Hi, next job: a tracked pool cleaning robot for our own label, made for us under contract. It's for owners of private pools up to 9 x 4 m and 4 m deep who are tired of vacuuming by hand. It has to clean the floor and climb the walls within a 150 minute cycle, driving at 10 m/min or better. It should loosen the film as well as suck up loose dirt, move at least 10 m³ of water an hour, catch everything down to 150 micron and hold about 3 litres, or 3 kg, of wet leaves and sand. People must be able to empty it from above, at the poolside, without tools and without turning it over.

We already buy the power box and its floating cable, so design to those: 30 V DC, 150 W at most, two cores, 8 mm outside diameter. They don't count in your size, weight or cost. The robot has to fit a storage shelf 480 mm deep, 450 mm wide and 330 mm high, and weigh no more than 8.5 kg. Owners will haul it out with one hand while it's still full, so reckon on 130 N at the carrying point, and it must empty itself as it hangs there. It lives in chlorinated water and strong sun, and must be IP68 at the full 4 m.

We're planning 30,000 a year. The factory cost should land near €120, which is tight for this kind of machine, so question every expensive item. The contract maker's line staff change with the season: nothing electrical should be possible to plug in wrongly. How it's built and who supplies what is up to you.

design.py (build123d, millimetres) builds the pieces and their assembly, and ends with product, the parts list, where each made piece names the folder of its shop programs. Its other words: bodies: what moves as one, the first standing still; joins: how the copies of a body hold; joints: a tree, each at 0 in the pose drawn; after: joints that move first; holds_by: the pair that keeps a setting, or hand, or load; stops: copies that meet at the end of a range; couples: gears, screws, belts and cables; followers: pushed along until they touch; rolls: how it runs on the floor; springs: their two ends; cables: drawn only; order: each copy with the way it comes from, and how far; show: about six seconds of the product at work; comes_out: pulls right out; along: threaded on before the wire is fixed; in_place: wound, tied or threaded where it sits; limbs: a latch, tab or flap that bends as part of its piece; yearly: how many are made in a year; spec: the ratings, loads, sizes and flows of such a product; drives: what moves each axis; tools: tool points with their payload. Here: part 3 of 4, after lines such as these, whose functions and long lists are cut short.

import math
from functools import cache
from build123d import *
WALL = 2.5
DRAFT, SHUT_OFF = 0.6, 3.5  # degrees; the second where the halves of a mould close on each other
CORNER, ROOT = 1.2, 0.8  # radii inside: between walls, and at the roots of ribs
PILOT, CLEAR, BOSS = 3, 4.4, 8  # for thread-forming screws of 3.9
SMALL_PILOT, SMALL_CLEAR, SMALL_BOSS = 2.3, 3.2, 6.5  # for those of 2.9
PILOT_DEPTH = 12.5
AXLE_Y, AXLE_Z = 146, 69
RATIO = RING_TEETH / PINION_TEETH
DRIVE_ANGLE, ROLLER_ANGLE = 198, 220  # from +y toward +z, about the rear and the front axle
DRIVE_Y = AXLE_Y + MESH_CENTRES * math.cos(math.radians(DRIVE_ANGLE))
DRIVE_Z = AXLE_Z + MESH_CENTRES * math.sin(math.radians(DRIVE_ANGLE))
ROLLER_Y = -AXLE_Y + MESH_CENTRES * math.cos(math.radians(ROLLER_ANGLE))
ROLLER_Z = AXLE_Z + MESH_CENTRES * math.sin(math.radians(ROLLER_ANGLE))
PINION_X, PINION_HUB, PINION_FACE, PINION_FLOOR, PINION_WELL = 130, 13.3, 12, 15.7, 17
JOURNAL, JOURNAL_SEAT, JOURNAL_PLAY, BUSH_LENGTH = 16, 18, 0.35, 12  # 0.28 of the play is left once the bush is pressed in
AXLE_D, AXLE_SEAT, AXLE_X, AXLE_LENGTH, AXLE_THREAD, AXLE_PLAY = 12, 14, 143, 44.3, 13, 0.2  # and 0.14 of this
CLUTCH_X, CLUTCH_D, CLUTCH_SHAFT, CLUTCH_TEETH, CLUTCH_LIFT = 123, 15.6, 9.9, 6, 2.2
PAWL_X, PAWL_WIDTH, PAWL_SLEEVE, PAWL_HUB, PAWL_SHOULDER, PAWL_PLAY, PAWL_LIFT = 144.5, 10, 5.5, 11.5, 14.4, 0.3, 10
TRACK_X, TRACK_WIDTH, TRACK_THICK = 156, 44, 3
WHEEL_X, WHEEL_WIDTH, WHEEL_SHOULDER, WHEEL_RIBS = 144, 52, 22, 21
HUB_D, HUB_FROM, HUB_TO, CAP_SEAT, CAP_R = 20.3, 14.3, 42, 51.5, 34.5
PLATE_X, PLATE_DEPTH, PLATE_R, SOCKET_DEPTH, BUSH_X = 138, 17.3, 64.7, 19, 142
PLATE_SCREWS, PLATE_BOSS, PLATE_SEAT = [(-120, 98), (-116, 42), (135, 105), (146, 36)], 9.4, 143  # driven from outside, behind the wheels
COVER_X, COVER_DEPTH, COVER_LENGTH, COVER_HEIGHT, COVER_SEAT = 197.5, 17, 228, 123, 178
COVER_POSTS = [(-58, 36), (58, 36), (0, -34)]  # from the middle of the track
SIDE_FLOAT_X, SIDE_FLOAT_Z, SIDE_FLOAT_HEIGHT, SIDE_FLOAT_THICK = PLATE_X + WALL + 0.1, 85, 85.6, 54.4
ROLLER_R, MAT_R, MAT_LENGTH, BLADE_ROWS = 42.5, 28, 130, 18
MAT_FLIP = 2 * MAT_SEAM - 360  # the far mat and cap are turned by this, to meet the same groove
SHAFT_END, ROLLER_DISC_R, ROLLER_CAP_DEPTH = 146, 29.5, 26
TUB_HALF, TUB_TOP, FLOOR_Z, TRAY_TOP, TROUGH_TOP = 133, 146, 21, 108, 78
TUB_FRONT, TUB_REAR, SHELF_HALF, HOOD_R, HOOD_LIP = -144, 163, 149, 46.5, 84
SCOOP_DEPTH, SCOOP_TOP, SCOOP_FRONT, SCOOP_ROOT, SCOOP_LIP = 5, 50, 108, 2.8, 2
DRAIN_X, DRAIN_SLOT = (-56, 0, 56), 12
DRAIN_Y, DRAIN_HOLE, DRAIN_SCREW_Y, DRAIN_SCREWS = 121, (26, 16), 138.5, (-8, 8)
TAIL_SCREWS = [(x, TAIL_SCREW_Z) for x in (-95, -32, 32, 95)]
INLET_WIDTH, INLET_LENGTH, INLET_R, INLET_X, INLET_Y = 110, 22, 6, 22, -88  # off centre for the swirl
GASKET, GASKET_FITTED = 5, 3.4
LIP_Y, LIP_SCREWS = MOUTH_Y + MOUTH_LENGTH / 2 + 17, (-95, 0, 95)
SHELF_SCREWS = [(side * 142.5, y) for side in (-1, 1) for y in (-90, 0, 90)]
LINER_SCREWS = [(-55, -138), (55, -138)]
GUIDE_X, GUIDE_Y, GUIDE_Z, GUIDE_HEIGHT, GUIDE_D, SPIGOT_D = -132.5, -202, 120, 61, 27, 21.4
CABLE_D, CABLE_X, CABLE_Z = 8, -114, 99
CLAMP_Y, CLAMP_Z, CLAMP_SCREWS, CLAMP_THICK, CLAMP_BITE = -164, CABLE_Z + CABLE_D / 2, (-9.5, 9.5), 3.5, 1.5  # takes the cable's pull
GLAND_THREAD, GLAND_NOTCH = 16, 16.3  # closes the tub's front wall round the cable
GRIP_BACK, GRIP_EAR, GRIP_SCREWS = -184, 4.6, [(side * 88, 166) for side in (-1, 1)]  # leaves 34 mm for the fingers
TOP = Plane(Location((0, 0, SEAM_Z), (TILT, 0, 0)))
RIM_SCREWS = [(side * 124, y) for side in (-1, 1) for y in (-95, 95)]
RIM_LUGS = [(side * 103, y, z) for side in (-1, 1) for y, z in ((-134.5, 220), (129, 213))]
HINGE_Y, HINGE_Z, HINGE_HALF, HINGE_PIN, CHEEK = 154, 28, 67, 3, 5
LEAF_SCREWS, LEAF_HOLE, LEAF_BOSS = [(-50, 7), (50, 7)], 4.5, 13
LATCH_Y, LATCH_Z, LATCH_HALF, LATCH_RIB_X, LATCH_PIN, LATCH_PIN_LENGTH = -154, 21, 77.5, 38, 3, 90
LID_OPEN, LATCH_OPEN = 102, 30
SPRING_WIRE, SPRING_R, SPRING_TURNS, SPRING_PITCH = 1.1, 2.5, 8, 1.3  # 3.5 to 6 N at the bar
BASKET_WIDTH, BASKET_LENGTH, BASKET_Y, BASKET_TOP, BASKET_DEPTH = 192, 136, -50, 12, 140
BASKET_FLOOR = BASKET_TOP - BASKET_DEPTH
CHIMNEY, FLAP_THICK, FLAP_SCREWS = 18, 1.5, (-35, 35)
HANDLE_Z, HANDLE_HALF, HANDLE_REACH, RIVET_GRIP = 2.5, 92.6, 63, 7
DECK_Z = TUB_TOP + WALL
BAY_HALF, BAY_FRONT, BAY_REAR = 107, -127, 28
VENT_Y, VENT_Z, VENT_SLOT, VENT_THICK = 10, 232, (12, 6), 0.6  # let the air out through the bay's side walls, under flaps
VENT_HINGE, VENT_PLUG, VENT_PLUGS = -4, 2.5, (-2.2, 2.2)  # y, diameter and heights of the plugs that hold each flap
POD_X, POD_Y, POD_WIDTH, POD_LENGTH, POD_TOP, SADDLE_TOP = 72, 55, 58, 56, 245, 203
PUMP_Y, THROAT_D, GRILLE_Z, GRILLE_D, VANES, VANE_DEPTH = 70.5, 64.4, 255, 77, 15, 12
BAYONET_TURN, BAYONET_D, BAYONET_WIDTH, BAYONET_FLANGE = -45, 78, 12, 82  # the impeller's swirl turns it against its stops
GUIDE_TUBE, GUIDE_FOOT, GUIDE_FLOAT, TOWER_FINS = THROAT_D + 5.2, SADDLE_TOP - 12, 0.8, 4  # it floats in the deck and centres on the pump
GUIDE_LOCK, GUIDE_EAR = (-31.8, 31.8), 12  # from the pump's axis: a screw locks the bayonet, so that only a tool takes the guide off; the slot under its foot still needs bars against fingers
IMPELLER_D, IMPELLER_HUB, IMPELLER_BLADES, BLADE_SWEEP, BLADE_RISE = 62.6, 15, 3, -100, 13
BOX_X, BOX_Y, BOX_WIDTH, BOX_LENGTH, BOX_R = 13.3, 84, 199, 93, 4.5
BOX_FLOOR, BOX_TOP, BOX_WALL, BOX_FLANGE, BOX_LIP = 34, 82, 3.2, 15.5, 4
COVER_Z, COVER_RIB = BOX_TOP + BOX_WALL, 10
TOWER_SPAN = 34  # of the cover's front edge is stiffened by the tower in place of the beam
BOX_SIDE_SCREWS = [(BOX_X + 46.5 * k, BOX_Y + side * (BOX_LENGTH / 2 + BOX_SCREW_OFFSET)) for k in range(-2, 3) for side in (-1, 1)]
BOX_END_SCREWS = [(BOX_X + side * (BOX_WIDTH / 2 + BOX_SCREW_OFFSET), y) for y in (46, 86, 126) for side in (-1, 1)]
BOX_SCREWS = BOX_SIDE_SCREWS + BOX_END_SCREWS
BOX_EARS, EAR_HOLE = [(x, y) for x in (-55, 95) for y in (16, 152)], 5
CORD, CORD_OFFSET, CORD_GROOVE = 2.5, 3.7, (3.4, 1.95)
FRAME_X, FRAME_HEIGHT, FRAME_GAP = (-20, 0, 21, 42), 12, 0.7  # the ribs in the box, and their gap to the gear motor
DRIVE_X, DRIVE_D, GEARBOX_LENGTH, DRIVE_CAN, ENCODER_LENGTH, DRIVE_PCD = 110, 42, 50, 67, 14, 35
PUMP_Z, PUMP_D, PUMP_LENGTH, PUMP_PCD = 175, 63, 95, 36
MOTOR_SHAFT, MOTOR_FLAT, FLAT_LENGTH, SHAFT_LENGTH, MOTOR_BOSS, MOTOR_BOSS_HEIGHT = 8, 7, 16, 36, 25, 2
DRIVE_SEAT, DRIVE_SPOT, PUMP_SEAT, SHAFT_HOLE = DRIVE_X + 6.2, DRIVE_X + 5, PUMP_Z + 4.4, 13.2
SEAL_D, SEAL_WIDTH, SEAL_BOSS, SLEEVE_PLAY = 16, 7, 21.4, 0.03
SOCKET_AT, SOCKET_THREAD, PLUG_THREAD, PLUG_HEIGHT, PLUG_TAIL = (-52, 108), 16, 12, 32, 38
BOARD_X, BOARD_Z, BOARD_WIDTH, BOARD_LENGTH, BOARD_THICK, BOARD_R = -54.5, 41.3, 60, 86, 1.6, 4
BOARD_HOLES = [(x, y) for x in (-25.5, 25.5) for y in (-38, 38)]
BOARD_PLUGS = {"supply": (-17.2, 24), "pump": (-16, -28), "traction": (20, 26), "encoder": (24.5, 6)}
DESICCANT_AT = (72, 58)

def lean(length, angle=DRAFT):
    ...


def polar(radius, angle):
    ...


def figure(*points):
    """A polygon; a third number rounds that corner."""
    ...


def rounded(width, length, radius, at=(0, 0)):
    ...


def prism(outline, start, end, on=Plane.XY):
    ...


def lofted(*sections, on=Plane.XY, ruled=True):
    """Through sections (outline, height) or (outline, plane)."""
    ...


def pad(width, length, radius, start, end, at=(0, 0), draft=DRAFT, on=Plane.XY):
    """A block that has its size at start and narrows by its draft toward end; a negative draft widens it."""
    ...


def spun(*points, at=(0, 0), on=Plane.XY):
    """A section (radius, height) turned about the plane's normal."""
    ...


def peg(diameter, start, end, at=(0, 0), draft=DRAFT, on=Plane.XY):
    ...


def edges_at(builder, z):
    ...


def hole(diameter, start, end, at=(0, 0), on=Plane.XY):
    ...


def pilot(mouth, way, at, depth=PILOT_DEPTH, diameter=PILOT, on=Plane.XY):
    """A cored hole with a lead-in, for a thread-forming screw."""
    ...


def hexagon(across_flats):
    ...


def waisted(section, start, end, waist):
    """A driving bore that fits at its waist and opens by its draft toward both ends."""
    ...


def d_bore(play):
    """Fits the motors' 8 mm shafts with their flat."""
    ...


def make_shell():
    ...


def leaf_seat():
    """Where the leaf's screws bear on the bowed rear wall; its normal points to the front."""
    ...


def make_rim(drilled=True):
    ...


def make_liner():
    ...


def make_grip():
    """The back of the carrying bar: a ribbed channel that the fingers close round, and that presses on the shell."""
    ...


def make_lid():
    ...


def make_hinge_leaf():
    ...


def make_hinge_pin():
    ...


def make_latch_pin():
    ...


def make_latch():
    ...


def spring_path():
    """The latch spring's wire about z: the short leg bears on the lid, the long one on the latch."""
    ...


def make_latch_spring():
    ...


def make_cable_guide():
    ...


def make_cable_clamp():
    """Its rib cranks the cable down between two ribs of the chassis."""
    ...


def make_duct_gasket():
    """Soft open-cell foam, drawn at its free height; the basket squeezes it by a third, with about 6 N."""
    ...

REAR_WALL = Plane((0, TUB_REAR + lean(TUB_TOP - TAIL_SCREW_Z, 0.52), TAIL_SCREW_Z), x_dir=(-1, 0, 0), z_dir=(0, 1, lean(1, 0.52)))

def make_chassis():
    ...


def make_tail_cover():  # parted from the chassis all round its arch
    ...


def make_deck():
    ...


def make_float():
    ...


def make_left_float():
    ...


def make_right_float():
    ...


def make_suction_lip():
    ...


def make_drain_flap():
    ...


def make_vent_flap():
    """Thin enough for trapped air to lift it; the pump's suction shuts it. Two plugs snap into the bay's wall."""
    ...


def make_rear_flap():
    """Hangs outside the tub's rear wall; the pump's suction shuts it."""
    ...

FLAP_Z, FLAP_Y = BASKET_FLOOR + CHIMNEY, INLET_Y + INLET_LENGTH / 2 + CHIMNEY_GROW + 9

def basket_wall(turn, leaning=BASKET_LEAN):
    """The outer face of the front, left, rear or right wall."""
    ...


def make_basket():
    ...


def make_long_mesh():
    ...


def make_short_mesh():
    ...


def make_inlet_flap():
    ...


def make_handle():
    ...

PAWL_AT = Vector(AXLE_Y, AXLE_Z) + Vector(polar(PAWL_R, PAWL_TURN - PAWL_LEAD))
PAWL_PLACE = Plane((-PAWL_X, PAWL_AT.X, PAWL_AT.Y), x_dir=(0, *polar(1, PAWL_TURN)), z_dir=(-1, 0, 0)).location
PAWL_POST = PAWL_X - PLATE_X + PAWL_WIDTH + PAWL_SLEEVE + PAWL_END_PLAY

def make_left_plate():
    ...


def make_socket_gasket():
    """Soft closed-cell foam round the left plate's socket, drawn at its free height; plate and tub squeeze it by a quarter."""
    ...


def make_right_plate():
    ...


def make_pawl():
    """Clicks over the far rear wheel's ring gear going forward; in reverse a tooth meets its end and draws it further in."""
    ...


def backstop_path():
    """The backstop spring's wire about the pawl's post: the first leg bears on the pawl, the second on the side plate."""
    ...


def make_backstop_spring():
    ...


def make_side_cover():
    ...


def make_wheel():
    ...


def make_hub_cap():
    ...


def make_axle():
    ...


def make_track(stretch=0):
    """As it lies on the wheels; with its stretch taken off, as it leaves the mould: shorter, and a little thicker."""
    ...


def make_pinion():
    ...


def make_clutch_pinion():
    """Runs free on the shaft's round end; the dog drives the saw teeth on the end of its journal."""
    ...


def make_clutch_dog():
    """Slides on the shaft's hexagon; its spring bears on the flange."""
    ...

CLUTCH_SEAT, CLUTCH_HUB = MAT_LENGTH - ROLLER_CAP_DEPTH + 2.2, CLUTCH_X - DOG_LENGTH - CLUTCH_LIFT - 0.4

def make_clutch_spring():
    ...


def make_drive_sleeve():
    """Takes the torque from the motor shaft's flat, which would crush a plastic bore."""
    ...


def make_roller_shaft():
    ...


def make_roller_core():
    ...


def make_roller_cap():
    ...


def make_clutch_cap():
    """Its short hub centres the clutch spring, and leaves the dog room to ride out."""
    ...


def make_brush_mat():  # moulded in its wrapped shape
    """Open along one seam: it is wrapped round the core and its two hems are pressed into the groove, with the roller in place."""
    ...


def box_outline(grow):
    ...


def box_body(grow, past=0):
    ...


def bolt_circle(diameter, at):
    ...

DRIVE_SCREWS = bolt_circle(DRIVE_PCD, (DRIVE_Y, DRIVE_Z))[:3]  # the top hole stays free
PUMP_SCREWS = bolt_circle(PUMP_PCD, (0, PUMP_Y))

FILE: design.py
def seal_boss(seat, at, on):
    r, top = SEAL_BOSS / 2, seat + SEAL_WIDTH + 0.8
    return spun((0, seat - 2), (r + 0.07, seat - 2), (r - 0.03, top - 0.5), (r - 0.5, top), (0, top), at=at, on=on)


def seal_bore(seat, at, on):
    """Takes a lip seal from the wet side; the water presses it on its shoulder."""
    r, top = SEAL_D / 2, seat + SEAL_WIDTH + 0.8
    return spun((0, seat - 5), (SHAFT_HOLE / 2, seat - 5), (SHAFT_HOLE / 2, seat), (r, seat), (r, top - 0.8), (r + 0.3, top), (0, top), at=at, on=on)

def make_motor_box():
    axis, width, depth = (DRIVE_Y, DRIVE_Z), *CORD_GROOVE
    with BuildPart() as box:
        add(box_body(BOX_WALL))
        with BuildSketch(Plane.XY.offset(BOX_TOP)):
            add(box_outline(BOX_FLANGE))
            for x, y in BOX_EARS:
                add(rounded(14, 19, 6, (x, y + math.copysign(3, BOX_Y - y))))
        extrude(amount=-BOX_LIP, taper=DRAFT)
        fillet(box.faces().filter_by(Plane.XY).sort_by(Axis.Z)[1].inner_wires()[0].edges(), BOX_WALL / 2)
        add([peg(BOSS, BOX_TOP - 1, BOX_TOP - PILOT_DEPTH - 1, at) for at in BOX_SCREWS])
        for x, y in BOX_SIDE_SCREWS:  # webs tie each boss to the wall
            add(pad(2.4, 7, 0, BOX_TOP - 1, BOX_TOP - PILOT_DEPTH - 0.5, (x, y + math.copysign(6, BOX_Y - y))))
        for x, y in BOX_END_SCREWS:
            add(pad(7, 2.4, 0, BOX_TOP - 1, BOX_TOP - PILOT_DEPTH - 0.5, (x + math.copysign(6, BOX_X - x), y)))
        add(seal_boss(DRIVE_SEAT, axis, Plane.YZ))
        add(box_body(0, 0.01), mode=Mode.SUBTRACT)
        front, rear, crest, top, dip = BOX_Y - BOX_LENGTH / 2, BOX_Y + BOX_LENGTH / 2, BOX_FLOOR + FRAME_HEIGHT, BOX_TOP - 6, DRIVE_D / 2 + FRAME_GAP
        frame = figure((front - 1, top), (front + 1.8, top), (front + 4, crest, 6), (DRIVE_Y, crest), (DRIVE_Y + dip + 0.1, DRIVE_Z), (rear - 1.8, top), (rear + 1, top), (rear + 1, BOX_FLOOR - 1), (front - 1, BOX_FLOOR - 1))
        for x in FRAME_X:  # ribs cross the floor and run up both walls, against the water's pressure
            add(prism(frame, x - 5, x + 5, Plane.YZ) & pad(2.4, 2 * BOX_LENGTH, 0, BOX_FLOOR - 1, top, (x, BOX_Y)))
            fillet(box.edges(Select.NEW), ROOT)
            add(hole(2 * dip, x - 5, x + 5, axis, Plane.YZ), mode=Mode.SUBTRACT)  # they catch the gear motor's tail in a knock
        r, reach = MOTOR_BOSS / 2 + 0.1, DRIVE_PCD / 2 + 3.6
        land = [(reach, BOX_FLOOR - 1), (reach - 0.3, DRIVE_Z + 5), (r + 0.05, DRIVE_Z + 5), (r, DRIVE_Z - r, r - 0.05)]
        land = figure(*((DRIVE_Y + p[0], *p[1:]) for p in land), *((DRIVE_Y - p[0], *p[1:]) for p in reversed(land)))
        add(prism(land, DRIVE_X, DRIVE_X + 3.5, Plane.YZ))  # a plumb fork for the gearbox's face, which centres its boss
        for x, y in BOARD_HOLES:
            add(peg(SMALL_BOSS, BOARD_Z, BOX_FLOOR - 1, (BOARD_X + x, BOX_Y + y), -DRAFT))
            add(pilot(BOARD_Z, -1, (BOARD_X + x, BOX_Y + y), 8.5, SMALL_PILOT), mode=Mode.SUBTRACT)
        with BuildSketch(Plane.XY.offset(BOX_TOP)):
            add(box_outline(CORD_OFFSET + width / 2))
            add(box_outline(CORD_OFFSET - width / 2), mode=Mode.SUBTRACT)
        extrude(amount=-depth, mode=Mode.SUBTRACT)
        add([pilot(BOX_TOP, -1, at, PILOT_DEPTH - 1) for at in BOX_SCREWS], mode=Mode.SUBTRACT)
        add([hole(EAR_HOLE, BOX_TOP - BOX_LIP - 1, BOX_TOP + 1, at) for at in BOX_EARS], mode=Mode.SUBTRACT)
        add(seal_bore(DRIVE_SEAT, axis, Plane.YZ), mode=Mode.SUBTRACT)
        for at in DRIVE_SCREWS:  # spot-faced for their sealing washers
            add([hole(4.3, DRIVE_X - 1, DRIVE_SEAT, at, Plane.YZ), hole(9.6, DRIVE_SPOT, DRIVE_SEAT + 1, at, Plane.YZ)], mode=Mode.SUBTRACT)
    return box.part


def tower(grow, past=0):
    r, top = PUMP_D / 2 + 0.3 + grow, PUMP_Z + grow * (PUMP_SEAT - PUMP_Z) / BOX_WALL
    return spun((0, BOX_TOP - past), (r + lean(PUMP_Z - BOX_TOP), BOX_TOP - past), (r, top, 1 + grow), (0, top), at=(0, PUMP_Y))


def make_motor_cover():
    axis, top = (0, PUMP_Y), BOX_TOP + BOX_WALL
    with BuildPart() as cover:
        with BuildSketch(Plane.XY.offset(BOX_TOP)):
            add(box_outline(BOX_FLANGE))
        extrude(amount=BOX_WALL, taper=DRAFT)
        add([tower(BOX_WALL), seal_boss(PUMP_SEAT, axis, Plane.XY)])
        rib, edge, foot = top + COVER_RIB, CORD_OFFSET + 1, GUIDE_TUBE / 2 + 0.1
        beam = lofted((box_outline(edge + 1.5), top - 1), (box_outline(edge + 1.35), rib)) - lofted((box_outline(edge - 1.5), top - 1), (box_outline(edge - 1.35), rib))
        add(beam - pad(TOWER_SPAN, 8, 0, top - 2, rib + 1, (0, BOX_Y - BOX_LENGTH / 2 - edge), -DRAFT))  # a beam over the seal, but where the tower stands over it
        add([pad(2.4, BOX_LENGTH + 2 * edge, 0, top - 1, rib, (x, BOX_Y)) for x in (-75, -22, 22, 55, 85)])
        add([pad(BOX_WIDTH + 2 * edge, 2.4, 0, top - 1, rib, (BOX_X, y)) for y in (PUMP_Y - 12, PUMP_Y + 20)])
        fillet([e for e in edges_at(cover, top) if box_outline(edge + 2).is_inside((e.center().X, e.center().Y, 0))], 1)  # stays clear of the screws' heads
        fin = figure((28, top - 1), (foot + 5, top - 1), (foot + 3.8, GUIDE_FOOT + 5), (foot + 1.2, GUIDE_FOOT + 5), (foot + 0.04, GUIDE_FOOT + 3), (foot, GUIDE_FOOT - 1), (28.2, GUIDE_FOOT - 1))
        with Locations(axis):
            with PolarLocations(0, TOWER_FINS, 45):  # brace the tower, and centre the flow guide on the impeller
                add(prism(fin, -5, 5, Plane.XZ) & pad(100, 3.9, 0, top - 1, GUIDE_FOOT + 5, draft=0.52))
        add(prism(box_outline(-0.3), BOX_TOP, BOX_TOP - 2) - prism(box_outline(-2.3), BOX_TOP + 1, BOX_TOP - 3) - hole(PUMP_D + 8, BOX_TOP - 3, BOX_TOP + 1, axis))  # pilot rim
        add([tower(0, 1), hole(MOTOR_BOSS + 0.2, PUMP_Z - 1, PUMP_Z + MOTOR_BOSS_HEIGHT + 0.2, axis), seal_bore(PUMP_SEAT, axis, Plane.XY)], mode=Mode.SUBTRACT)
        add(hole(SOCKET_THREAD + 0.2, BOX_TOP - 1, top + 1, SOCKET_AT), mode=Mode.SUBTRACT)
        add([hole(CLEAR, BOX_TOP - 1, top + 1, at) for at in BOX_SCREWS], mode=Mode.SUBTRACT)
        add([hole(4.3, PUMP_Z - 1, PUMP_SEAT + 1, at) for at in PUMP_SCREWS], mode=Mode.SUBTRACT)
    return cover.part


def along_blade(section):
    """Radial sections along one blade's helix; each is drawn for its height above the hub's foot."""
    for k in range(7):
        rise, turn = 1 + BLADE_RISE * k / 6, BLADE_SWEEP * k / 6
        yield section(rise), Plane((0, 0, rise), x_dir=(*polar(1, turn), 0), z_dir=(*polar(1, turn - 90), 0))


def make_impeller():
    top, r, tip = FLAT_LENGTH, IMPELLER_HUB / 2, IMPELLER_D / 2

    def section(rise):  # a drafted foot runs down the hub under each blade
        return figure((r - 1.2, 0.2 - rise), (r + 0.1, 0.2 - rise), (r + 0.11 + lean(rise), -0.4), (tip, -0.4), (tip, 2), (r - 1.2, 2))
    blade = lofted(*along_blade(section), ruled=False)
    with BuildPart() as impeller:
        add(spun((0, 0), (r, 0), (r - lean(top + 1), top + 1.2, 0.5), (6.2, top + 1.2), (6.2, top), (0, top)))
        with PolarLocations(0, IMPELLER_BLADES):
            add(blade)
        add(waisted(d_bore, -1, top + 1, top / 2), mode=Mode.SUBTRACT)
    return impeller.part


def make_flow_guide():
    r, waist, outer, under = THROAT_D / 2, GRILLE_Z - VANE_DEPTH, GUIDE_TUBE / 2, SADDLE_TOP - WALL - 0.15
    with BuildPart() as guide:
        add(spun((r + 1.4, GUIDE_FOOT), (outer - 0.4, GUIDE_FOOT), (outer, GUIDE_FOOT + 0.4), (outer, SADDLE_TOP, CORNER), (BAYONET_FLANGE / 2, SADDLE_TOP), (BAYONET_FLANGE / 2, SADDLE_TOP + 2), (outer, SADDLE_TOP + 2.4, CORNER),
                 (outer, GRILLE_Z - 3, CORNER), (GRILLE_D / 2, GRILLE_Z - 2), (GRILLE_D / 2, GRILLE_Z, 0.6), (r + 0.15, GRILLE_Z), (r, waist), (r + 0.5, GUIDE_FOOT + 3)))
        add(pad(BAYONET_WIDTH, 100, 0, under, under - WALL) & spun((r + 1.5, under - 4), (BAYONET_D / 2, under - 4), (BAYONET_D / 2, under + 1), (r + 1.5, under + 1)))
        add(hole(GUIDE_EAR, SADDLE_TOP, SADDLE_TOP + 2, GUIDE_LOCK))  # the ear for the locking screw
        add(hole(CLEAR + 2 * GUIDE_FLOAT, SADDLE_TOP - 1, SADDLE_TOP + 3, GUIDE_LOCK), mode=Mode.SUBTRACT)
        add(peg(15, waist, GRILLE_Z))
        with PolarLocations(0, VANES, 94):
            add(pad(r - 5, 1.7, 0, waist, GRILLE_Z - 0.3, (r / 2 + 3.7, 0)))
        add(lofted((hexagon(9.2), waist + 2.4), (hexagon(9.5), GRILLE_Z + 1)), mode=Mode.SUBTRACT)
        add(spun((0, waist + 2), (2.3, waist + 2), (2.2, waist + 5, 2), (0, waist + 5)))
    return guide.part


def make_board():
    with BuildPart() as board:
        with BuildSketch():
            RectangleRounded(BOARD_WIDTH, BOARD_LENGTH, BOARD_R)
            with Locations(*BOARD_HOLES):
                Circle(SMALL_CLEAR / 2, mode=Mode.SUBTRACT)
        extrude(amount=BOARD_THICK)
    return board.part


# Bought parts

def pan_screw(size, length, head, height, tip):
    r = size / 2
    with BuildPart() as screw:
        add(spun((0, -length), (tip[0] / 2, -length), (r, tip[1] - length), (r, 0), (head / 2, 0), (head / 2, height * 0.55), (head * 0.32, height), (0, height)))
        with Locations((0, 0, height)):  # cross recess
            Box(size, size / 5, height, mode=Mode.SUBTRACT)
            Box(size / 5, size, height, mode=Mode.SUBTRACT)
    return screw.part


def make_screw(length=13):
    return pan_screw(3.9, length, 7.4, 3.24, (0.8, 3.12))


def make_small_screw():
    return pan_screw(2.9, 9.5, 5.5, 2.41, (0.6, 2.32))


def make_m4_screw():
    return pan_screw(4, 12, 8, 3.1, (3.1, 0.48))


def make_m5_screw():
    return pan_screw(5, 12, 9.5, 3.7, (3.8, 0.6))


def make_axle_screw():
    with BuildPart() as screw:
        add(spun((0, -16), (2, -16), (2.5, -15.5), (2.5, -3.1), (5.6, 0), (0, 0)))
        add(prism(hexagon(3), -2.2, 1), mode=Mode.SUBTRACT)
    return screw.part


def washer(bore, outside, thick):
    with BuildPart() as ring:
        with BuildSketch():
            Circle(outside / 2)
            Circle(bore / 2, mode=Mode.SUBTRACT)
        extrude(amount=thick)
    return ring.part


def flanged_bush(bore, outside):
    r, foot = outside / 2, 1 - BUSH_LENGTH
    with BuildPart() as bush:
        add(spun((bore / 2, foot), (r - 0.45, foot), (r, foot + 0.8), (r, 0), (r + 3, 0), (r + 3, 1), (bore / 2 + 0.3, 1), (bore / 2, 0.7)))
    return bush.part


def make_rivet():
    with BuildPart() as rivet:
        add(spun((0, 2.4), (2.6, 2.4, 2.2), (3.5, 0), (2, 0), (2, -RIVET_GRIP), (3.5, -RIVET_GRIP), (2.6, -RIVET_GRIP - 2.4, 2.2), (0, -RIVET_GRIP - 2.4)))
    return rivet.part


def make_lip_seal():
    r, outer, w = MOTOR_SHAFT / 2, SEAL_D / 2 + 0.12, SEAL_WIDTH  # its rubber jacket is oversize, to DIN 3760
    with BuildPart() as seal:
        add(spun((outer - 0.3, 0), (outer, 0.7), (outer, w - 0.7), (outer - 0.3, w), (outer - 1, w), (outer - 1.1, 2), (r + 1.7, 2), (r + 2, w - 0.4), (r + 1.3, w - 0.4), (r, 0.72 * w), (r + 0.7, 2), (r + 0.8, 0)))
    return seal.part


def make_cord_seal():
    """Drawn at its free height; the cover squeezes it by 22 % into the groove, which it fills to 74 %."""
    width, depth = CORD_GROOVE
    with BuildPart() as ring:
        sweep(rounded(width - 0.6, CORD, CORD / 2 - 0.05).moved(Plane.XZ.location * Location((BOX_X + BOX_WIDTH / 2 + CORD_OFFSET, CORD / 2 - depth - 0.25, -BOX_Y))), box_outline(CORD_OFFSET).wire())
    return ring.part


def motor_face(diameter, length, circle):
    """A motor's or gearbox's body below z = 0, with its centring boss and four M4 holes."""
    with BuildPart() as body:
        add(spun((0, -length), (diameter / 2, -length, 0.8), (diameter / 2, 0, 0.5), (MOTOR_BOSS / 2, 0), (MOTOR_BOSS / 2, MOTOR_BOSS_HEIGHT), (MOTOR_SHAFT / 2 + 0.05, MOTOR_BOSS_HEIGHT), (MOTOR_SHAFT / 2 + 0.05, -20), (0, -20)))
        add([hole(4, 1, -9, at) for at in bolt_circle(circle, (0, 0))], mode=Mode.SUBTRACT)
    return body.part


def make_gear_motor():
    end = -GEARBOX_LENGTH - DRIVE_CAN
    with BuildPart() as motor:
        add(motor_face(DRIVE_D, GEARBOX_LENGTH, DRIVE_PCD))
        add(spun((0, -GEARBOX_LENGTH), (DRIVE_D / 2 - 0.1, -GEARBOX_LENGTH), (DRIVE_D / 2 - 0.1, end, 1.2), (0.45 * DRIVE_D, end), (0.45 * DRIVE_D, end - ENCODER_LENGTH, 1), (0, end - ENCODER_LENGTH)))
        with Locations((0, 8, end - ENCODER_LENGTH - 1)):  # six-way socket for motor and Hall encoder
            Box(15, 5, 5)
    return motor.part


def make_pump_motor():
    with BuildPart() as motor:
        add(motor_face(PUMP_D, PUMP_LENGTH, PUMP_PCD))
        with BuildSketch(Plane.XY.offset(-10), Plane.XY.offset(18 - PUMP_LENGTH)):  # joints of the end shields
            Circle(PUMP_D / 2 + 1)
            Circle(PUMP_D / 2 - 0.4, mode=Mode.SUBTRACT)
        extrude(amount=-0.6, mode=Mode.SUBTRACT)
        for x, width in ((-8, 4.8), (8, 6.3)):  # tabs of the brushes, which take the lead one way round only
            with Locations((x, -20, -PUMP_LENGTH - 1)):
                Box(width, 0.8, 10)
    return motor.part


def make_motor_shaft():
    r = MOTOR_SHAFT / 2
    with BuildPart() as shaft:
        add(spun((0, -19.9), (r, -19.9), (r, SHAFT_LENGTH - 0.5), (r - 0.5, SHAFT_LENGTH), (0, SHAFT_LENGTH)))
        with Locations((MOTOR_FLAT, 0, SHAFT_LENGTH)):
            Box(MOTOR_SHAFT, MOTOR_SHAFT, 2 * FLAT_LENGTH, mode=Mode.SUBTRACT)
        add(hole(4, SHAFT_LENGTH + 1, SHAFT_LENGTH - 13), mode=Mode.SUBTRACT)
    return shaft.part


def make_socket():
    r, front = SOCKET_THREAD / 2, PLUG_THREAD / 2
    with BuildPart() as socket:
        add(spun((0, -10), (r - 0.7, -10), (r, -9.3), (r, 0), (9.5, 0), (9.5, 1), (front, 1), (front, 15.5), (front - 0.5, 16), (0, 16)))
        add(prism(hexagon(19), 1, 5.5))
        with Locations((-2.5, 0, -11), (2.5, 0, -11)):  # solder cups
            Cylinder(0.9, 4)
    return socket.part


def make_plug():
    """Angled, with its coupling nut; drawn in the socket's coordinates."""
    with BuildPart() as plug:
        add(spun((PLUG_THREAD / 2, 7), (9, 7, 0.6), (9, 20), (10, 21), (10, PLUG_HEIGHT + 10, 5), (0, PLUG_HEIGHT + 10), (0, 16), (PLUG_THREAD / 2, 16)))
        add(spun((0, 0), (9, 0), (9, -PLUG_TAIL, 3), (CABLE_D / 2, -PLUG_TAIL), (CABLE_D / 2, 10 - PLUG_TAIL), (0, 10 - PLUG_TAIL), at=(0, PLUG_HEIGHT), on=Plane.YZ))
    return plug.part


def make_gland():
    r = GLAND_THREAD / 2
    with BuildPart() as gland:
        add(spun((0, -10), (r - 0.7, -10), (r, -9.3), (r, 0), (9.5, 0), (9.5, 1), (r, 1), (r, 7), (9.1, 7), (9.1, 23, 4), (0, 23)))
        add([prism(hexagon(19), 1, 5.5), prism(hexagon(19), 6.5, 14.7)])
        add(hole(CABLE_D, -11, 24), mode=Mode.SUBTRACT)
    return gland.part


def make_m16_nut():
    with BuildPart() as nut:
        add(prism(hexagon(22), 0, 5))
        Hole(SOCKET_THREAD / 2)
    return nut.part


def make_desiccant():
    with BuildPart() as bag:
        Box(50, 28, 9, align=(Align.CENTER, Align.CENTER, Align.MIN))
        fillet(bag.edges(), 3.5)
    return bag.part


def across(side, x, y, z, turn=0):
    """On an axis along x, pointing outward on that side; turn runs from +y toward +z."""
    return Plane((side * x, y, z), x_dir=(0, *polar(1, turn)), z_dir=(side, 0, 0)).location


def upright(x, y, z, turn=0):
    return Location((x, y, z), (0, 0, turn))


def on_top(x, y, z):
    return list(TOP.from_local_coords((x, y, z)))


SIDES = (1, -1)  # left, right
UNDER = Rotation(180, 0, 0)
HUBS = [(side, y) for side in SIDES for y in (AXLE_Y, -AXLE_Y)]
DRIVE_TURN, ROLLER_TURN = DRIVE_ANGLE * (1 - RATIO), ROLLER_ANGLE * (1 - RATIO)  # sets the pinions' teeth in the ring gears' gaps
IMPELLER_Z = PUMP_Z + SHAFT_LENGTH - FLAT_LENGTH
SPRING_X = -SPRING_PITCH * SPRING_TURNS / 2
GLAND_TAPER = lean(TUB_TOP - CABLE_Z + 10, 0.52)  # by which the front wall thickens on each side
GLAND_PLACE = Plane((CABLE_X, TUB_FRONT + 1.7 + GLAND_TAPER, CABLE_Z), x_dir=(0, 0, 1), z_dir=(0, 1, 0)).location

if __name__ == "__main__":
    screw, long_screw, small_screw = make_screw(), make_screw(16), make_small_screw()
    m4_screw, m5_screw, axle_screw, rivet = make_m4_screw(), make_m5_screw(), make_axle_screw(), make_rivet()
    seal_washer, m4_washer, m5_washer = washer(4.9, 8.6, 1), washer(4.3, 12, 1), washer(5.3, 15, 1)
    wheel, hub_cap, axle, track, side_cover = make_wheel(), make_hub_cap(), make_axle(), make_track(), make_side_cover()
    wheel_bush, pinion_bush, lip_seal = flanged_bush(AXLE_D, AXLE_SEAT), flanged_bush(JOURNAL, JOURNAL_SEAT), make_lip_seal()
    hex_pinion, m16_nut, brush_mat, motor_shaft = make_pinion(), make_m16_nut(), make_brush_mat(), make_motor_shaft()
    foam, drain_flap, long_mesh, short_mesh = make_float(), make_drain_flap(), make_long_mesh(), make_short_mesh()
    vent_flap = make_vent_flap()
    here, top = Location(), TOP.location
    assembly = Compound(children=[
        here * make_chassis(),  # Chassis-1
        here * make_tail_cover(),  # Tail cover-1
        REAR_WALL.location * make_rear_flap(),  # Rear flap-1
        top * upright(0, 0, BASKET_FLOOR - GASKET_FITTED) * make_duct_gasket(),  # Duct gasket-1
        *[Plane.XZ.location * Location((x, z, lean(TUB_TOP - z + BOSS / 2, 0.52) + 1.7 - TUB_REAR)) * screw for x, z in TAIL_SCREWS],  # Tail screw
        upright(0, LIP_Y, FLOOR_Z) * make_suction_lip(),  # Suction lip-1
        *[upright(x, LIP_Y, FLOOR_Z - WALL) * UNDER * screw for x in LIP_SCREWS],  # Lip screw
        *[upright(x, DRAIN_SCREW_Y, FLOOR_Z + SCOOP_DEPTH - FLAP_THICK) * drain_flap for x in DRAIN_X],  # Drain flap
        *[upright(x + dx, DRAIN_SCREW_Y, FLOOR_Z + SCOOP_DEPTH - FLAP_THICK) * UNDER * small_screw for x in DRAIN_X for dx in DRAIN_SCREWS],  # Drain screw
        across(1, PLATE_X, 0, AXLE_Z) * make_left_plate(),  # Left plate-1
        across(-1, PLATE_X, 0, AXLE_Z, 180) * make_right_plate(),  # Right plate-1
        across(-1, -PLATE_X, DRIVE_Y, DRIVE_Z) * make_socket_gasket(),  # Socket gasket-1
        *[across(side, PLATE_SEAT + WALL, y, z) * screw for side in SIDES for y, z in PLATE_SCREWS],  # Plate screw
        across(1, SIDE_FLOAT_X, 0, SIDE_FLOAT_Z) * make_left_float(),  # Left float-1
        across(-1, SIDE_FLOAT_X, 0, SIDE_FLOAT_Z) * make_right_float(),  # Right float-1
        *[across(side, COVER_X, 0, AXLE_Z, 90 - 90 * side) * side_cover for side in SIDES],  # Side cover
        *[across(-side, WALL - COVER_SEAT, y, AXLE_Z + z) * long_screw for side in SIDES for y, z in COVER_POSTS],  # Cover screw
        *[across(side, AXLE_X, y, AXLE_Z) * axle for side, y in HUBS],  # Axle
        *[across(-side, -PLATE_X, y, AXLE_Z) * axle_screw for side, y in HUBS],  # Axle screw
        PAWL_PLACE * make_pawl(),  # Pawl-1
        PAWL_PLACE * make_backstop_spring(),  # Backstop spring-1
        across(-1, PLATE_X + PAWL_POST, PAWL_AT.X, PAWL_AT.Y) * m5_washer,  # Pawl washer-1
        across(-1, PLATE_X + PAWL_POST + 1, PAWL_AT.X, PAWL_AT.Y) * screw,  # Pawl screw-1
        *[across(side, WHEEL_X, y, AXLE_Z) * wheel for side, y in HUBS],  # Wheel
        *[across(-side, -WHEEL_X - HUB_FROM, y, AXLE_Z) * wheel_bush for side, y in HUBS],  # Inner bush
        *[across(side, WHEEL_X + HUB_TO, y, AXLE_Z) * wheel_bush for side, y in HUBS],  # Outer bush
        *[across(side, AXLE_X + AXLE_LENGTH, y, AXLE_Z) * m5_washer for side, y in HUBS],  # Wheel washer
        *[across(side, AXLE_X + AXLE_LENGTH + 1, y, AXLE_Z) * m5_screw for side, y in HUBS],  # Wheel screw
        *[across(side, WHEEL_X + CAP_SEAT, y, AXLE_Z) * hub_cap for side, y in HUBS],  # Hub cap
        *[across(side, TRACK_X, 0, AXLE_Z) * track for side in SIDES],  # Track
        *[across(side, BUSH_X, y, z) * pinion_bush for side, y, z in ((1, ROLLER_Y, ROLLER_Z), (-1, ROLLER_Y, ROLLER_Z), (1, DRIVE_Y, DRIVE_Z))],  # Pinion bush
        across(1, 0, ROLLER_Y, ROLLER_Z, ROLLER_TURN) * make_roller_shaft(),  # Roller shaft-1
        across(1, 0, ROLLER_Y, ROLLER_Z, ROLLER_TURN) * make_roller_core(),  # Roller core-1
        across(1, MAT_LENGTH, ROLLER_Y, ROLLER_Z, ROLLER_TURN) * make_roller_cap(),  # Roller cap-1
        across(-1, MAT_LENGTH, ROLLER_Y, ROLLER_Z, ROLLER_TURN + MAT_FLIP) * make_clutch_cap(),  # Clutch cap-1
        across(-1, CLUTCH_SEAT, ROLLER_Y, ROLLER_Z) * make_clutch_spring(),  # Clutch spring-1
        across(-1, CLUTCH_X, ROLLER_Y, ROLLER_Z, ROLLER_TURN) * make_clutch_dog(),  # Clutch dog-1
        *[across(side, 0, ROLLER_Y, ROLLER_Z, ROLLER_TURN + MAT_FLIP * (side < 0)) * brush_mat for side in SIDES],  # Brush mat
        across(1, PINION_X, ROLLER_Y, ROLLER_Z, ROLLER_TURN) * hex_pinion,  # Pinion-1
        across(-1, PINION_X, ROLLER_Y, ROLLER_Z, ROLLER_TURN) * make_clutch_pinion(),  # Clutch pinion-1
        *[across(side, SHAFT_END, ROLLER_Y, ROLLER_Z) * m5_washer for side in SIDES],  # Pinion washer
        *[across(side, SHAFT_END + 1, ROLLER_Y, ROLLER_Z) * m5_screw for side in SIDES],  # Roller screw
        here * make_motor_box(),  # Motor box-1
        here * make_motor_cover(),  # Motor cover-1
        upright(0, 0, BOX_TOP) * make_cord_seal(),  # Box seal-1
        *[upright(x, y, COVER_Z) * screw for x, y in BOX_SCREWS],  # Box screw
        *[upright(x, y, BOX_TOP) * screw for x, y in BOX_EARS],  # Block screw
        across(1, DRIVE_X, DRIVE_Y, DRIVE_Z) * make_gear_motor(),  # Gear motor-1
        across(1, DRIVE_X, DRIVE_Y, DRIVE_Z, DRIVE_TURN) * motor_shaft,  # Gear motor shaft-1
        upright(0, PUMP_Y, PUMP_Z) * make_pump_motor(),  # Pump motor-1
        upright(0, PUMP_Y, PUMP_Z) * motor_shaft,  # Pump rotor-1
        across(1, DRIVE_SEAT, DRIVE_Y, DRIVE_Z) * lip_seal,  # Shaft seal-1
        upright(0, PUMP_Y, PUMP_SEAT) * lip_seal,  # Shaft seal-2
        *[across(1, DRIVE_SPOT, y, z) * seal_washer for y, z in DRIVE_SCREWS],  # Sealing washer
        *[upright(x, y, PUMP_SEAT) * seal_washer for x, y in PUMP_SCREWS],  # Sealing washer
        *[across(1, DRIVE_SPOT + 1, y, z) * m4_screw for y, z in DRIVE_SCREWS],  # Motor screw
        *[upright(x, y, PUMP_SEAT + 1) * m4_screw for x, y in PUMP_SCREWS],  # Motor screw
        across(1, PINION_X, DRIVE_Y, DRIVE_Z, DRIVE_TURN) * make_drive_sleeve(),  # Drive sleeve-1
        across(1, PINION_X, DRIVE_Y, DRIVE_Z, DRIVE_TURN) * hex_pinion,  # Pinion-2
        upright(0, PUMP_Y, IMPELLER_Z) * make_impeller(),  # Impeller-1
        across(1, DRIVE_X + SHAFT_LENGTH, DRIVE_Y, DRIVE_Z) * m5_washer,  # Pinion washer-3
        upright(0, PUMP_Y, PUMP_Z + SHAFT_LENGTH) * m4_washer,  # Impeller washer-1
        across(1, DRIVE_X + SHAFT_LENGTH + 1, DRIVE_Y, DRIVE_Z) * m4_screw,  # Shaft screw-1
        upright(0, PUMP_Y, PUMP_Z + SHAFT_LENGTH + 1) * m4_screw,  # Shaft screw-2
        upright(BOARD_X, BOX_Y, BOARD_Z) * make_board(),  # Board-1
        *[upright(BOARD_X + x, BOX_Y + y, BOARD_Z + BOARD_THICK) * small_screw for x, y in BOARD_HOLES],  # Board screw
        upright(*DESICCANT_AT, BOX_FLOOR) * make_desiccant(),  # Desiccant-1
        upright(*SOCKET_AT, COVER_Z) * make_socket(),  # Supply socket-1
        upright(*SOCKET_AT, BOX_TOP - 5) * m16_nut,  # Socket nut-1
        upright(*SOCKET_AT, COVER_Z) * make_plug(),  # Supply plug-1
        GLAND_PLACE * make_gland(),  # Cable gland-1
        GLAND_PLACE * upright(0, 0, -6.7 - 2 * GLAND_TAPER) * m16_nut,  # Gland nut-1
        upright(GUIDE_X, GUIDE_Y, GUIDE_Z) * make_cable_guide(),  # Cable guide-1
        upright(CABLE_X, CLAMP_Y, CLAMP_Z) * make_cable_clamp(),  # Cable clamp-1
        *[upright(CABLE_X + x, CLAMP_Y, CLAMP_Z + CLAMP_THICK) * long_screw for x in CLAMP_SCREWS],  # Clamp screw
        here * make_deck(),  # Deck-1
        *[across(side, BAY_HALF + lean(POD_TOP + 3 - VENT_Z + VENT_SLOT[1] / 2 + 2.5), VENT_HINGE, VENT_Z) * vent_flap for side in SIDES],  # Vent flap
        *[upright(side * POD_X, POD_Y, COVER_Z + COVER_RIB) * foam for side in SIDES],  # Float
        upright(0, PUMP_Y, 0) * make_flow_guide(),  # Flow guide-1
        upright(GUIDE_LOCK[0], PUMP_Y + GUIDE_LOCK[1], SADDLE_TOP + 2) * screw,  # Guide screw-1
        *[upright(x, y, DECK_Z) * screw for x, y in SHELF_SCREWS],  # Deck screw
        here * make_liner(),  # Liner-1
        here * make_grip(),  # Grip-1
        *[Plane.XZ.location * Location((x, z, GRIP_EAR - GRIP_BACK)) * long_screw for x, z in GRIP_SCREWS],  # Grip screw
        *[upright(x, y, DECK_Z + WALL) * long_screw for x, y in LINER_SCREWS],  # Liner screw
        here * make_shell(),  # Shell-1
        top * make_rim(),  # Rim-1
        *[top * upright(x, y, -WALL) * UNDER * long_screw for x, y in RIM_SCREWS],  # Rim screw
        *[upright(x, y, z + 3) * screw for x, y, z in RIM_LUGS],  # Top screw
        top * make_hinge_leaf(),  # Hinge leaf-1
        *[top * leaf_seat().location * Location(at) * screw for at in LEAF_SCREWS],  # Leaf screw
        top * across(1, 0, HINGE_Y, HINGE_Z) * make_hinge_pin(),  # Hinge pin-1
        top * make_lid(),  # Lid-1
        top * make_latch(),  # Latch-1
        top * across(1, 0, LATCH_Y, LATCH_Z) * make_latch_pin(),  # Latch pin-1
        top * across(1, SPRING_X, LATCH_Y, LATCH_Z) * make_latch_spring(),  # Latch spring-1
        top * make_basket(),  # Basket-1
        *[top * basket_wall(turn).location * long_mesh for turn in (0, 180)],  # Long mesh
        *[top * basket_wall(turn).location * short_mesh for turn in (90, 270)],  # Short mesh

        top * upright(INLET_X, FLAP_Y, FLAP_Z) * make_inlet_flap(),  # Inlet flap-1
        *[top * upright(INLET_X + x, FLAP_Y, FLAP_Z + FLAP_THICK) * small_screw for x in FLAP_SCREWS],  # Flap screw
        top * upright(0, BASKET_Y, HANDLE_Z) * make_handle(),  # Handle-1
        *[top * across(side, BASKET_WIDTH / 2 - 0.3, BASKET_Y, HANDLE_Z) * rivet for side in SIDES],  # Handle rivet
    ])


def made(name, material, finish, **more):
    return {name: {"folder": name.lower().replace(" ", "_"), "material": material, "finish": finish, **more}}


def bought(kind, *names, **more):
    return {name: {"bought": kind, **more} for name in names}


def copies(name, first, last=None):
    return [f"{name}-{k}" for k in (range(first, last + 1) if last else range(1, first + 1))]


def tapped_face(circle):
    return [{"male": False, "d": 4, "pitch": 0.7, "from": [x, y, 0], "to": [x, y, -9]} for x, y in bolt_circle(circle, (0, 0))]


def thread(male, d, pitch, start, end):
    return {"male": male, "d": d, "pitch": pitch, "from": [0, 0, start], "to": [0, 0, end]}


def m5_ends(low, high):
    return [thread(False, 5, 0.8, z, z + way * AXLE_THREAD) for z, way in ((low, 1), (high, -1))]


def hinge(name, on, at, axis, **more):
    return {"name": name, "type": "hinge", "on": on, "moves": name, "at": list(at), "axis": list(axis), **more}


def put(what, way, travel, **more):
    return {"put": [what] if isinstance(what, str) else what, "from": list(way), "travel": travel, **more}


def group(name, first, *steps):
    return {"group": name, "steps": [{"put": [first]}, *steps]}


def side_steps(side, plate, *more):
    """A side plate with its axles, bushes and cover, built aside and screwed to the chassis from outside, before the wheels go on."""
    n, out, back = (side < 0), (side, 0, 0), (-side, 0, 0)
    pair = lambda name: copies(name, 2 * n + 1, 2 * n + 2)
    return [group(plate, f"{plate}-1", put([f"Pinion bush-{k}" for k in ((2,) if n else (1, 3))], out, 30), put(pair("Axle"), out, 30), put(pair("Axle screw"), back, 30), *more,
                  put("Right float-1" if n else "Left float-1", out, 50), put(f"Side cover-{n + 1}", out, 30), put(copies("Cover screw", 3 * n + 1, 3 * n + 3), back, 70)),
            put(f"@{plate}", out, 50), put(copies("Plate screw", 4 * n + 1, 4 * n + 4), out, 60)]


def wheel_steps(k, side):
    out = (side, 0, 0)
    return [group(f"wheel {k}", f"Wheel-{k}", put(f"Inner bush-{k}", (-side, 0, 0), 40), put(f"Outer bush-{k}", out, 30)), put(f"@wheel {k}", out, 70),
            put(f"Wheel washer-{k}", out, 25), put(f"Wheel screw-{k}", out, 30), put(f"Hub cap-{k}", out, 20)]


def frame_cable(diameter, finish, *points):
    return {"d": diameter, "finish": finish, "through": [["frame", list(at), list(way)] for at, way in points]}


def torsion(copy, place, path, first, last):
    """From the tip of one leg, on the first body, to the tip of the other."""
    start, end = (list((place * Location(path()[1][-k] @ k)).position) for k in (0, 1))
    return {"copy": copy, "from": [first, start], "to": [last, end]}


X, UP, DOWN, FRONT, BACK = (1, 0, 0), (0, 0, 1), (0, 0, -1), (0, -1, 0), (0, 1, 0)
LEFT, RIGHT, LIFT, SINK = X, (-1, 0, 0), tuple(TOP.z_dir), tuple(-TOP.z_dir)
GREY, PALE, BLACK, ORANGE = "#77757b plastic", "#6f7073 plastic", "#1d1d1e plastic", "#ff8200 plastic"
WIRE = "stainless steel 316", "stainless steel"  # drawn spring hard, 1.4401 to EN 10270-3, for chlorinated water
WHEELS = ["left rear wheel", "left front wheel", "right rear wheel", "right front wheel"]
GEAR_MOTOR = "planetary gear motor 42 mm, 24 V, 110 rpm, 2.7 N m, Hall encoder, boss 25, 4 x M4 on 35, stainless shaft 8 x 36 to order"
PUMP_MOTOR = "brushed DC motor 63 mm, 24 V 75 W, 2900 rpm, 0.25 N m, two ball bearings, boss 25, 4 x M4 on 36, tabs 4.8 and 6.3 mm, stainless shaft 8 x 36 to order"
GLAND = "cable gland M16 x 1.5 with strain relief and nut, long thread, cable 4.5 to 10 mm, nylon"
SOCKET = "panel socket M12 power, 2-pole, 63 V 12 A, IP68, M16 x 1.5 with O-ring and nut"
SHAFT_THREAD = [thread(False, 4, 0.7, SHAFT_LENGTH, SHAFT_LENGTH - 13)]
PLUG = {name: (BOARD_X + x, BOX_Y + y, BOARD_Z + BOARD_THICK + {"supply": 11, "pump": 16.5}.get(name, 9.8)) for name, (x, y) in BOARD_PLUGS.items()}  # where the leads end in their plugs
DRIVE_END = DRIVE_X - GEARBOX_LENGTH - DRIVE_CAN - ENCODER_LENGTH - 3.5

product = {
    "name": "Tracked pool cleaning robot",
    "yearly": 30000,
    "pieces": {
        **made("Chassis", "PP", BLACK), **made("Tail cover", "PP", BLACK), **made("Deck", "PP", BLACK),
        **made("Left plate", "PP-GF30", BLACK), **made("Right plate", "PP-GF30", BLACK), **made("Side cover", "ASA", PALE),
        **made("Shell", "ASA", GREY), **made("Rim", "ASA", GREY), **made("Liner", "ASA", ORANGE), **made("Grip", "ASA", ORANGE),
        **made("Lid", "PC", "#141415 glossy plastic"), **made("Latch", "acetal (POM)", BLACK), **made("Hinge leaf", "acetal (POM)", BLACK),
        **made("Hinge pin", *WIRE), **made("Latch spring", *WIRE, flexible=True), **made("Clutch spring", *WIRE), **made("Backstop spring", *WIRE, flexible=True),
        **made("Latch pin", "stainless steel 316", "stainless steel"), **made("Drive sleeve", "stainless steel 316", "stainless steel"),
        **made("Cable guide", "TPE", "black rubber"), **made("Suction lip", "TPE", "black rubber"), **made("Cable clamp", "PP-GF30", BLACK),
        **made("Drain flap", "rubber EPDM", "black rubber"), **made("Rear flap", "rubber EPDM", "black rubber"), **made("Inlet flap", "rubber EPDM", "black rubber"),
        **made("Vent flap", "TPE", "black rubber"),
        **made("Duct gasket", "foam", "#2b2b2b foam"), **made("Socket gasket", "foam", "#2b2b2b foam"),
        **made("Wheel", "acetal (POM)", BLACK), **made("Hub cap", "ASA", PALE), **made("Pawl", "PA6", BLACK),
        **made("Track", "TPU", "#222223 rubber"),
        **made("Axle", "stainless steel 316", "stainless steel", threads=m5_ends(0, AXLE_LENGTH)),
        **made("Roller shaft", "stainless steel 316", "stainless steel", threads=m5_ends(-SHAFT_END, SHAFT_END)),
        **made("Pinion", "acetal (POM)", "white plastic"), **made("Clutch pinion", "acetal (POM)", "white plastic"), **made("Clutch dog", "PP-GF30", BLACK),
        **made("Roller core", "PP", BLACK), **made("Roller cap", "PP", BLACK), **made("Clutch cap", "PP", BLACK),
        **made("Brush mat", "TPE", "#d6d0ce plastic"),
        **made("Motor box", "ABS", BLACK), **made("Motor cover", "ABS", BLACK), **made("Board", "FR4", "green plastic"),
        **made("Impeller", "PP-GF30", "#8a8a8a plastic"), **made("Flow guide", "PP-GF30", BLACK),
        **made("Float", "foam", "#2b2b2b foam"), **made("Left float", "foam", "#2b2b2b foam"), **made("Right float", "foam", "#2b2b2b foam"),  # closed-cell, 35 kg/m3, rigid at 0.4 bar
        **made("Basket", "PP", BLACK), **made("Handle", "PP-GF30", BLACK),
        **made("Long mesh", "fabric", "#c4c6c6 fabric"), **made("Short mesh", "fabric", "#c4c6c6 fabric"),  # 150 micron weave of PP, which welds to the basket
        **bought(GEAR_MOTOR, "Gear motor", material="steel and zinc", finish="grey zinc steel", grams=700, threads=tapped_face(DRIVE_PCD)),
        **bought(GEAR_MOTOR, "Gear motor shaft", material="stainless steel 316", finish="stainless steel", grams=20, threads=SHAFT_THREAD),
        **bought(PUMP_MOTOR, "Pump motor", material="steel", finish="blackened steel", grams=1080, threads=tapped_face(PUMP_PCD)),
        **bought(PUMP_MOTOR, "Pump rotor", material="stainless steel 316", finish="stainless steel", grams=20, threads=SHAFT_THREAD),
        **bought("rotary shaft seal 8 x 16 x 7, type A, FKM, stainless spring", "Shaft seal", material="rubber FKM", finish="black rubber", grams=2.5),
        **bought("O-ring 185 x 2.5, EPDM", "Box seal", material="rubber EPDM", finish="black rubber", grams=3.5),
        **bought(SOCKET, "Supply socket", material="stainless steel 316", finish="stainless steel", grams=18, threads=[thread(True, SOCKET_THREAD, 1.5, 0, -10), thread(True, PLUG_THREAD, 1, 16, 6)]),
        **bought(SOCKET, "Socket nut", material="stainless steel 316", finish="stainless steel", grams=8, threads=[thread(False, SOCKET_THREAD, 1.5, 0, 5)]),
        **bought("supply plug M12 power, 2-pole, angled, IP68, moulded on the cable", "Supply plug", material="TPU", finish=BLACK, grams=24, threads=[thread(False, PLUG_THREAD, 1, 7, 16)]),
        **bought(GLAND, "Cable gland", material="PA6", finish="light grey", grams=7, threads=[thread(True, GLAND_THREAD, 1.5, 0, -10)]),
        **bought(GLAND, "Gland nut", material="PA6", finish="light grey", grams=1.3, threads=[thread(False, GLAND_THREAD, 1.5, 0, 5)]),
        **bought("silica gel bag 10 g, self-adhesive", "Desiccant", material="card", finish="#c8a06a paper", grams=10),
        **bought("flanged plain bush 12 x 14 x 12, flange 20, acetal", "Inner bush", "Outer bush", material="acetal (POM)", finish="dark grey plastic", grams=0.9),
        **bought("flanged plain bush 16 x 18 x 12, flange 24, UHMW polyethylene", "Pinion bush", material="HDPE", finish="dark grey plastic", grams=0.8),
        **bought("TAPPING 3.9x13", "Tail screw", "Lip screw", "Plate screw", "Box screw", "Block screw", "Deck screw", "Top screw", "Leaf screw", "Pawl screw", "Guide screw", **(A4 := {"material": "stainless steel 316", "finish": "stainless steel"})),
        **bought("TAPPING 3.9x16", "Cover screw", "Liner screw", "Rim screw", "Clamp screw", "Grip screw", **A4),
        **bought("TAPPING 2.9x9.5", "Drain screw", "Flap screw", "Board screw", **A4),
        **bought("ISO7045 M4x12 with locking patch", "Motor screw", "Shaft screw", **A4), **bought("ISO7045 M5x12 with locking patch", "Wheel screw", "Roller screw", **A4),
        **bought("ISO10642 M5x16 with locking patch", "Axle screw", **A4), **bought("bonded sealing washer M4, 4.9 x 8.6 x 1, A4 with EPDM lip", "Sealing washer", grams=0.3, **A4),
        **bought("large washer ISO7093 M4, 12 x 1", "Impeller washer", grams=0.8, **A4), **bought("large washer ISO7093 M5, 15 x 1", "Wheel washer", "Pinion washer", "Pawl washer", grams=1.2, **A4),
        **bought(f"RIVET 4x{RIVET_GRIP}", "Handle rivet", **A4),  # semi-tubular, rolled over with play so that the handle swings
    },
    "bodies": {
        "frame": ["Chassis-1"],
        **{name: [f"{piece}-{k}" for piece in ("Wheel", "Inner bush", "Outer bush", "Hub cap")] for k, name in enumerate(WHEELS, 1)},
        "drive shaft": ["Gear motor shaft-1", "Drive sleeve-1", "Pinion-2", "Pinion washer-3", "Shaft screw-1"],
        # The clutch pinion turns with the roller only going forward; in reverse it stands still
        "roller": ["Roller shaft-1", "Roller core-1", "Roller cap-1", "Clutch cap-1", "Clutch spring-1", "Clutch dog-1", "Pinion-1", "Clutch pinion-1",
                   *(c for piece in ("Brush mat", "Pinion washer", "Roller screw") for c in copies(piece, 2))],
        "pawl": ["Pawl-1"],
        "impeller": ["Pump rotor-1", "Impeller-1", "Impeller washer-1", "Shaft screw-2"],
        "lid": ["Lid-1", "Latch spring-1"],
        "latch": ["Latch-1", "Latch pin-1"],
        "basket": ["Basket-1", "Inlet flap-1", *(c for piece in ("Long mesh", "Short mesh", "Flap screw", "Handle rivet") for c in copies(piece, 2))],
        "handle": ["Handle-1"],
    },
    "joins": [
        *([f"{piece}-{k}", f"Wheel-{k}", how] for k in range(1, 5) for piece, how in (("Inner bush", "press"), ("Outer bush", "press"), ("Hub cap", "snap"))),
        ["Pinion bush-1", "Left plate-1", "press"], ["Pinion bush-2", "Right plate-1", "press"], ["Pinion bush-3", "Left plate-1", "press"],
        ["Shaft seal-1", "Motor box-1", "press"], ["Shaft seal-2", "Motor cover-1", "press"], ["Desiccant-1", "Motor box-1", "glue"],
        ["Flow guide-1", "Deck-1", "snap"],  # a bayonet with two detents
        ["Cable guide-1", "Chassis-1", "press"], ["Duct gasket-1", "Chassis-1", "press"],
        ["Socket gasket-1", "Left plate-1", "press"], ["Vent flap-1", "Deck-1", "snap"], ["Vent flap-2", "Deck-1", "snap"],
        ["Hinge pin-1", "Hinge leaf-1", "press"], ["Latch pin-1", "Latch-1", "press"],
        *([mesh, "Basket-1", "weld"] for mesh in copies("Long mesh", 2) + copies("Short mesh", 2)),
    ],
    "joints": [
        *(hinge(name, "frame", (side * TRACK_X, y, AXLE_Z), X) for name, (side, y) in zip(WHEELS, HUBS)),
        hinge("drive shaft", "frame", (DRIVE_X, DRIVE_Y, DRIVE_Z), X),
        hinge("roller", "frame", (0, ROLLER_Y, ROLLER_Z), X),
        hinge("pawl", "frame", PAWL_PLACE.position, X, range=[0, PAWL_LIFT]),
        hinge("impeller", "frame", (0, PUMP_Y, PUMP_Z), UP),
        hinge("lid", "frame", on_top(0, HINGE_Y, HINGE_Z), RIGHT, range=[0, LID_OPEN], after={"latch": LATCH_OPEN}, holds_by="hand"),
        hinge("latch", "lid", on_top(0, LATCH_Y, LATCH_Z), RIGHT, range=[0, LATCH_OPEN]),
        {"name": "basket", "type": "slide", "on": "frame", "moves": "basket", "at": on_top(0, BASKET_Y, BASKET_TOP), "axis": list(LIFT), "range": [0, 175], "comes_out": True,
         "holds_by": "hand", "after": {"latch": LATCH_OPEN, "lid": LID_OPEN}},
        hinge("handle", "basket", on_top(0, BASKET_Y, HANDLE_Z), RIGHT, range=[0, 180], after={"latch": LATCH_OPEN, "lid": LID_OPEN}, holds_by="hand"),
    ],
    "stops": [{"joint": "lid", "at": LID_OPEN, "between": ["Lid-1", "Hinge leaf-1"]}, {"joint": "latch", "at": LATCH_OPEN, "between": ["Latch-1", "Lid-1"]}],
    "couples": [
        {"follows": "drive shaft", "drive": "left rear wheel", "ratio": RATIO, "between": ["Pinion-2", "Wheel-1"]},
        {"follows": "left front wheel", "drive": "left rear wheel", "between": ["Wheel-2", "Wheel-1"], "belt": "Track-1"},
        {"follows": "roller", "drive": "left front wheel", "ratio": RATIO, "between": ["Pinion-1", "Wheel-2"]},
        {"follows": "right front wheel", "drive": "roller", "ratio": 1 / RATIO, "between": ["Wheel-4", "Clutch pinion-1"]},  # forward only; in reverse the pawl holds this track
        {"follows": "right rear wheel", "drive": "right front wheel", "between": ["Wheel-3", "Wheel-4"], "belt": "Track-2"},
    ],
    "followers": [{"joint": "pawl", "between": ["Pawl-1", "Wheel-3"], "toward": -1}],
    "rolls": {"along": list(FRONT), "wheels": [[name, f"Wheel-{k}"] for k, name in enumerate(WHEELS, 1)], "driven_by": "left rear wheel"},
    "drives": [
        {"joint": "left rear wheel", "by": ["Gear motor-1", "Gear motor shaft-1"], "rated": 9.7, "peak": 12, "speed": 165, "brake": False},  # 2.7 N m x 4 x 0.9; the bridge limits the peak
        {"joint": "impeller", "by": ["Pump motor-1", "Pump rotor-1"], "rated": 0.25, "peak": 0.4, "speed": 17400, "brake": False},
    ],
    "tools": [{"on": "Basket-1", "at": on_top(0, BASKET_Y, BASKET_FLOOR / 2), "payload_kg": 3}],  # 3 litres of wet leaves and sand
    "limbs": [{"name": "inlet flap", "of": "Inlet flap-1", "box": [[-INLET_WIDTH, -45, -1], [INLET_WIDTH, -6, 3]], "at": on_top(INLET_X, FLAP_Y - 6, FLAP_Z + FLAP_THICK), "axis": list(RIGHT), "range": [0, 75]}],
    "springs": [torsion("Latch spring-1", TOP.location * across(1, SPRING_X, LATCH_Y, LATCH_Z), spring_path, "lid", "latch"), torsion("Backstop spring-1", PAWL_PLACE, backstop_path, "pawl", "frame")],
    # 30 V DC, 5 A at most, from the poolside box, whose button cuts all drives: floating cable 2 x 1 mm2, plug and socket, J1, fuse 6.3 A.
    # That cable runs on for 15 m to the box's plug; it ends here at the top of its guide
    # Pump motor, 24 V by PWM, 3.9 A: MOSFET Q1 with freewheel diode, shunt and its amplifier U7, J2, lead 2 x 1 mm2 with receptacles for tabs of 4.8 and 6.3 mm.
    # Gear motor, 24 V by PWM, 1 A in use and 3.5 A at most: bridge U3, J3, lead 2 x 0.75 mm2.
    # 5 V, 0.1 A, from the step-down converter U1: controller, gate of Q1 and the Hall encoder, J4, lead 4 x 0.14 mm2. 3.3 V from U4: gyroscope, accelerometer and U7.
    # J1 to J4 are four different plugs, so no lead can be swapped.
    "cables": [
        frame_cable(CABLE_D, "dark grey rubber", ((GUIDE_X, GUIDE_Y, GUIDE_Z + GUIDE_HEIGHT - 6), DOWN), ((GUIDE_X, GUIDE_Y, GUIDE_Z + 2), DOWN), ((GUIDE_X + 10, GUIDE_Y + 19, CABLE_Z + 2), (0.5, 1, -0.2)),
                    ((CABLE_X, CLAMP_Y, CABLE_Z - 0.5), BACK), ((CABLE_X, TUB_FRONT - 8, CABLE_Z), BACK), ((CABLE_X, TUB_FRONT + 30, CABLE_Z), BACK), ((CABLE_X, -30, CABLE_Z - 40), BACK),  # it hangs slack in the tub
                    ((CABLE_X, SOCKET_AT[1] - 28, COVER_Z + PLUG_HEIGHT), BACK), ((SOCKET_AT[0] - PLUG_TAIL + 2, SOCKET_AT[1], COVER_Z + PLUG_HEIGHT), X)),
        # The loops of these two leads let the cover stand 100 mm above the box while they are plugged in
        frame_cable(3.6, "red rubber", ((*SOCKET_AT, COVER_Z - 13), DOWN), ((-50, 94, 60), FRONT), ((-48, 76, 62), FRONT), ((-60, 64, 66), RIGHT), ((-72, 76, 70), BACK), ((-72, 95, 70), BACK), (PLUG["supply"], DOWN)),
        frame_cable(3.6, "red rubber", (PLUG["pump"], UP), ((-58, 52, 72), X), ((-10, 44, 52), X), ((12, 44, 50), X), ((25, 57, 50), BACK), ((12, 70, 52), RIGHT), ((-8, PUMP_Y - 20, PUMP_Z - PUMP_LENGTH - 6), UP)),
        frame_cable(3, "black rubber", (PLUG["traction"], UP), ((DRIVE_END, DRIVE_Y + 3, DRIVE_Z + 8), X)),
        frame_cable(2.4, "white rubber", (PLUG["encoder"], UP), ((-33, DRIVE_Y - 10, DRIVE_Z + 9), BACK), ((DRIVE_END, DRIVE_Y - 3, DRIVE_Z + 8), X)),
    ],
    "order": [
        {"put": ["Chassis-1"]},
        group("tail", "Tail cover-1", put("Rear flap-1", FRONT, 60)), put("@tail", BACK, 70), put(copies("Tail screw", 4), FRONT, 20), put("Duct gasket-1", LIFT, 20),
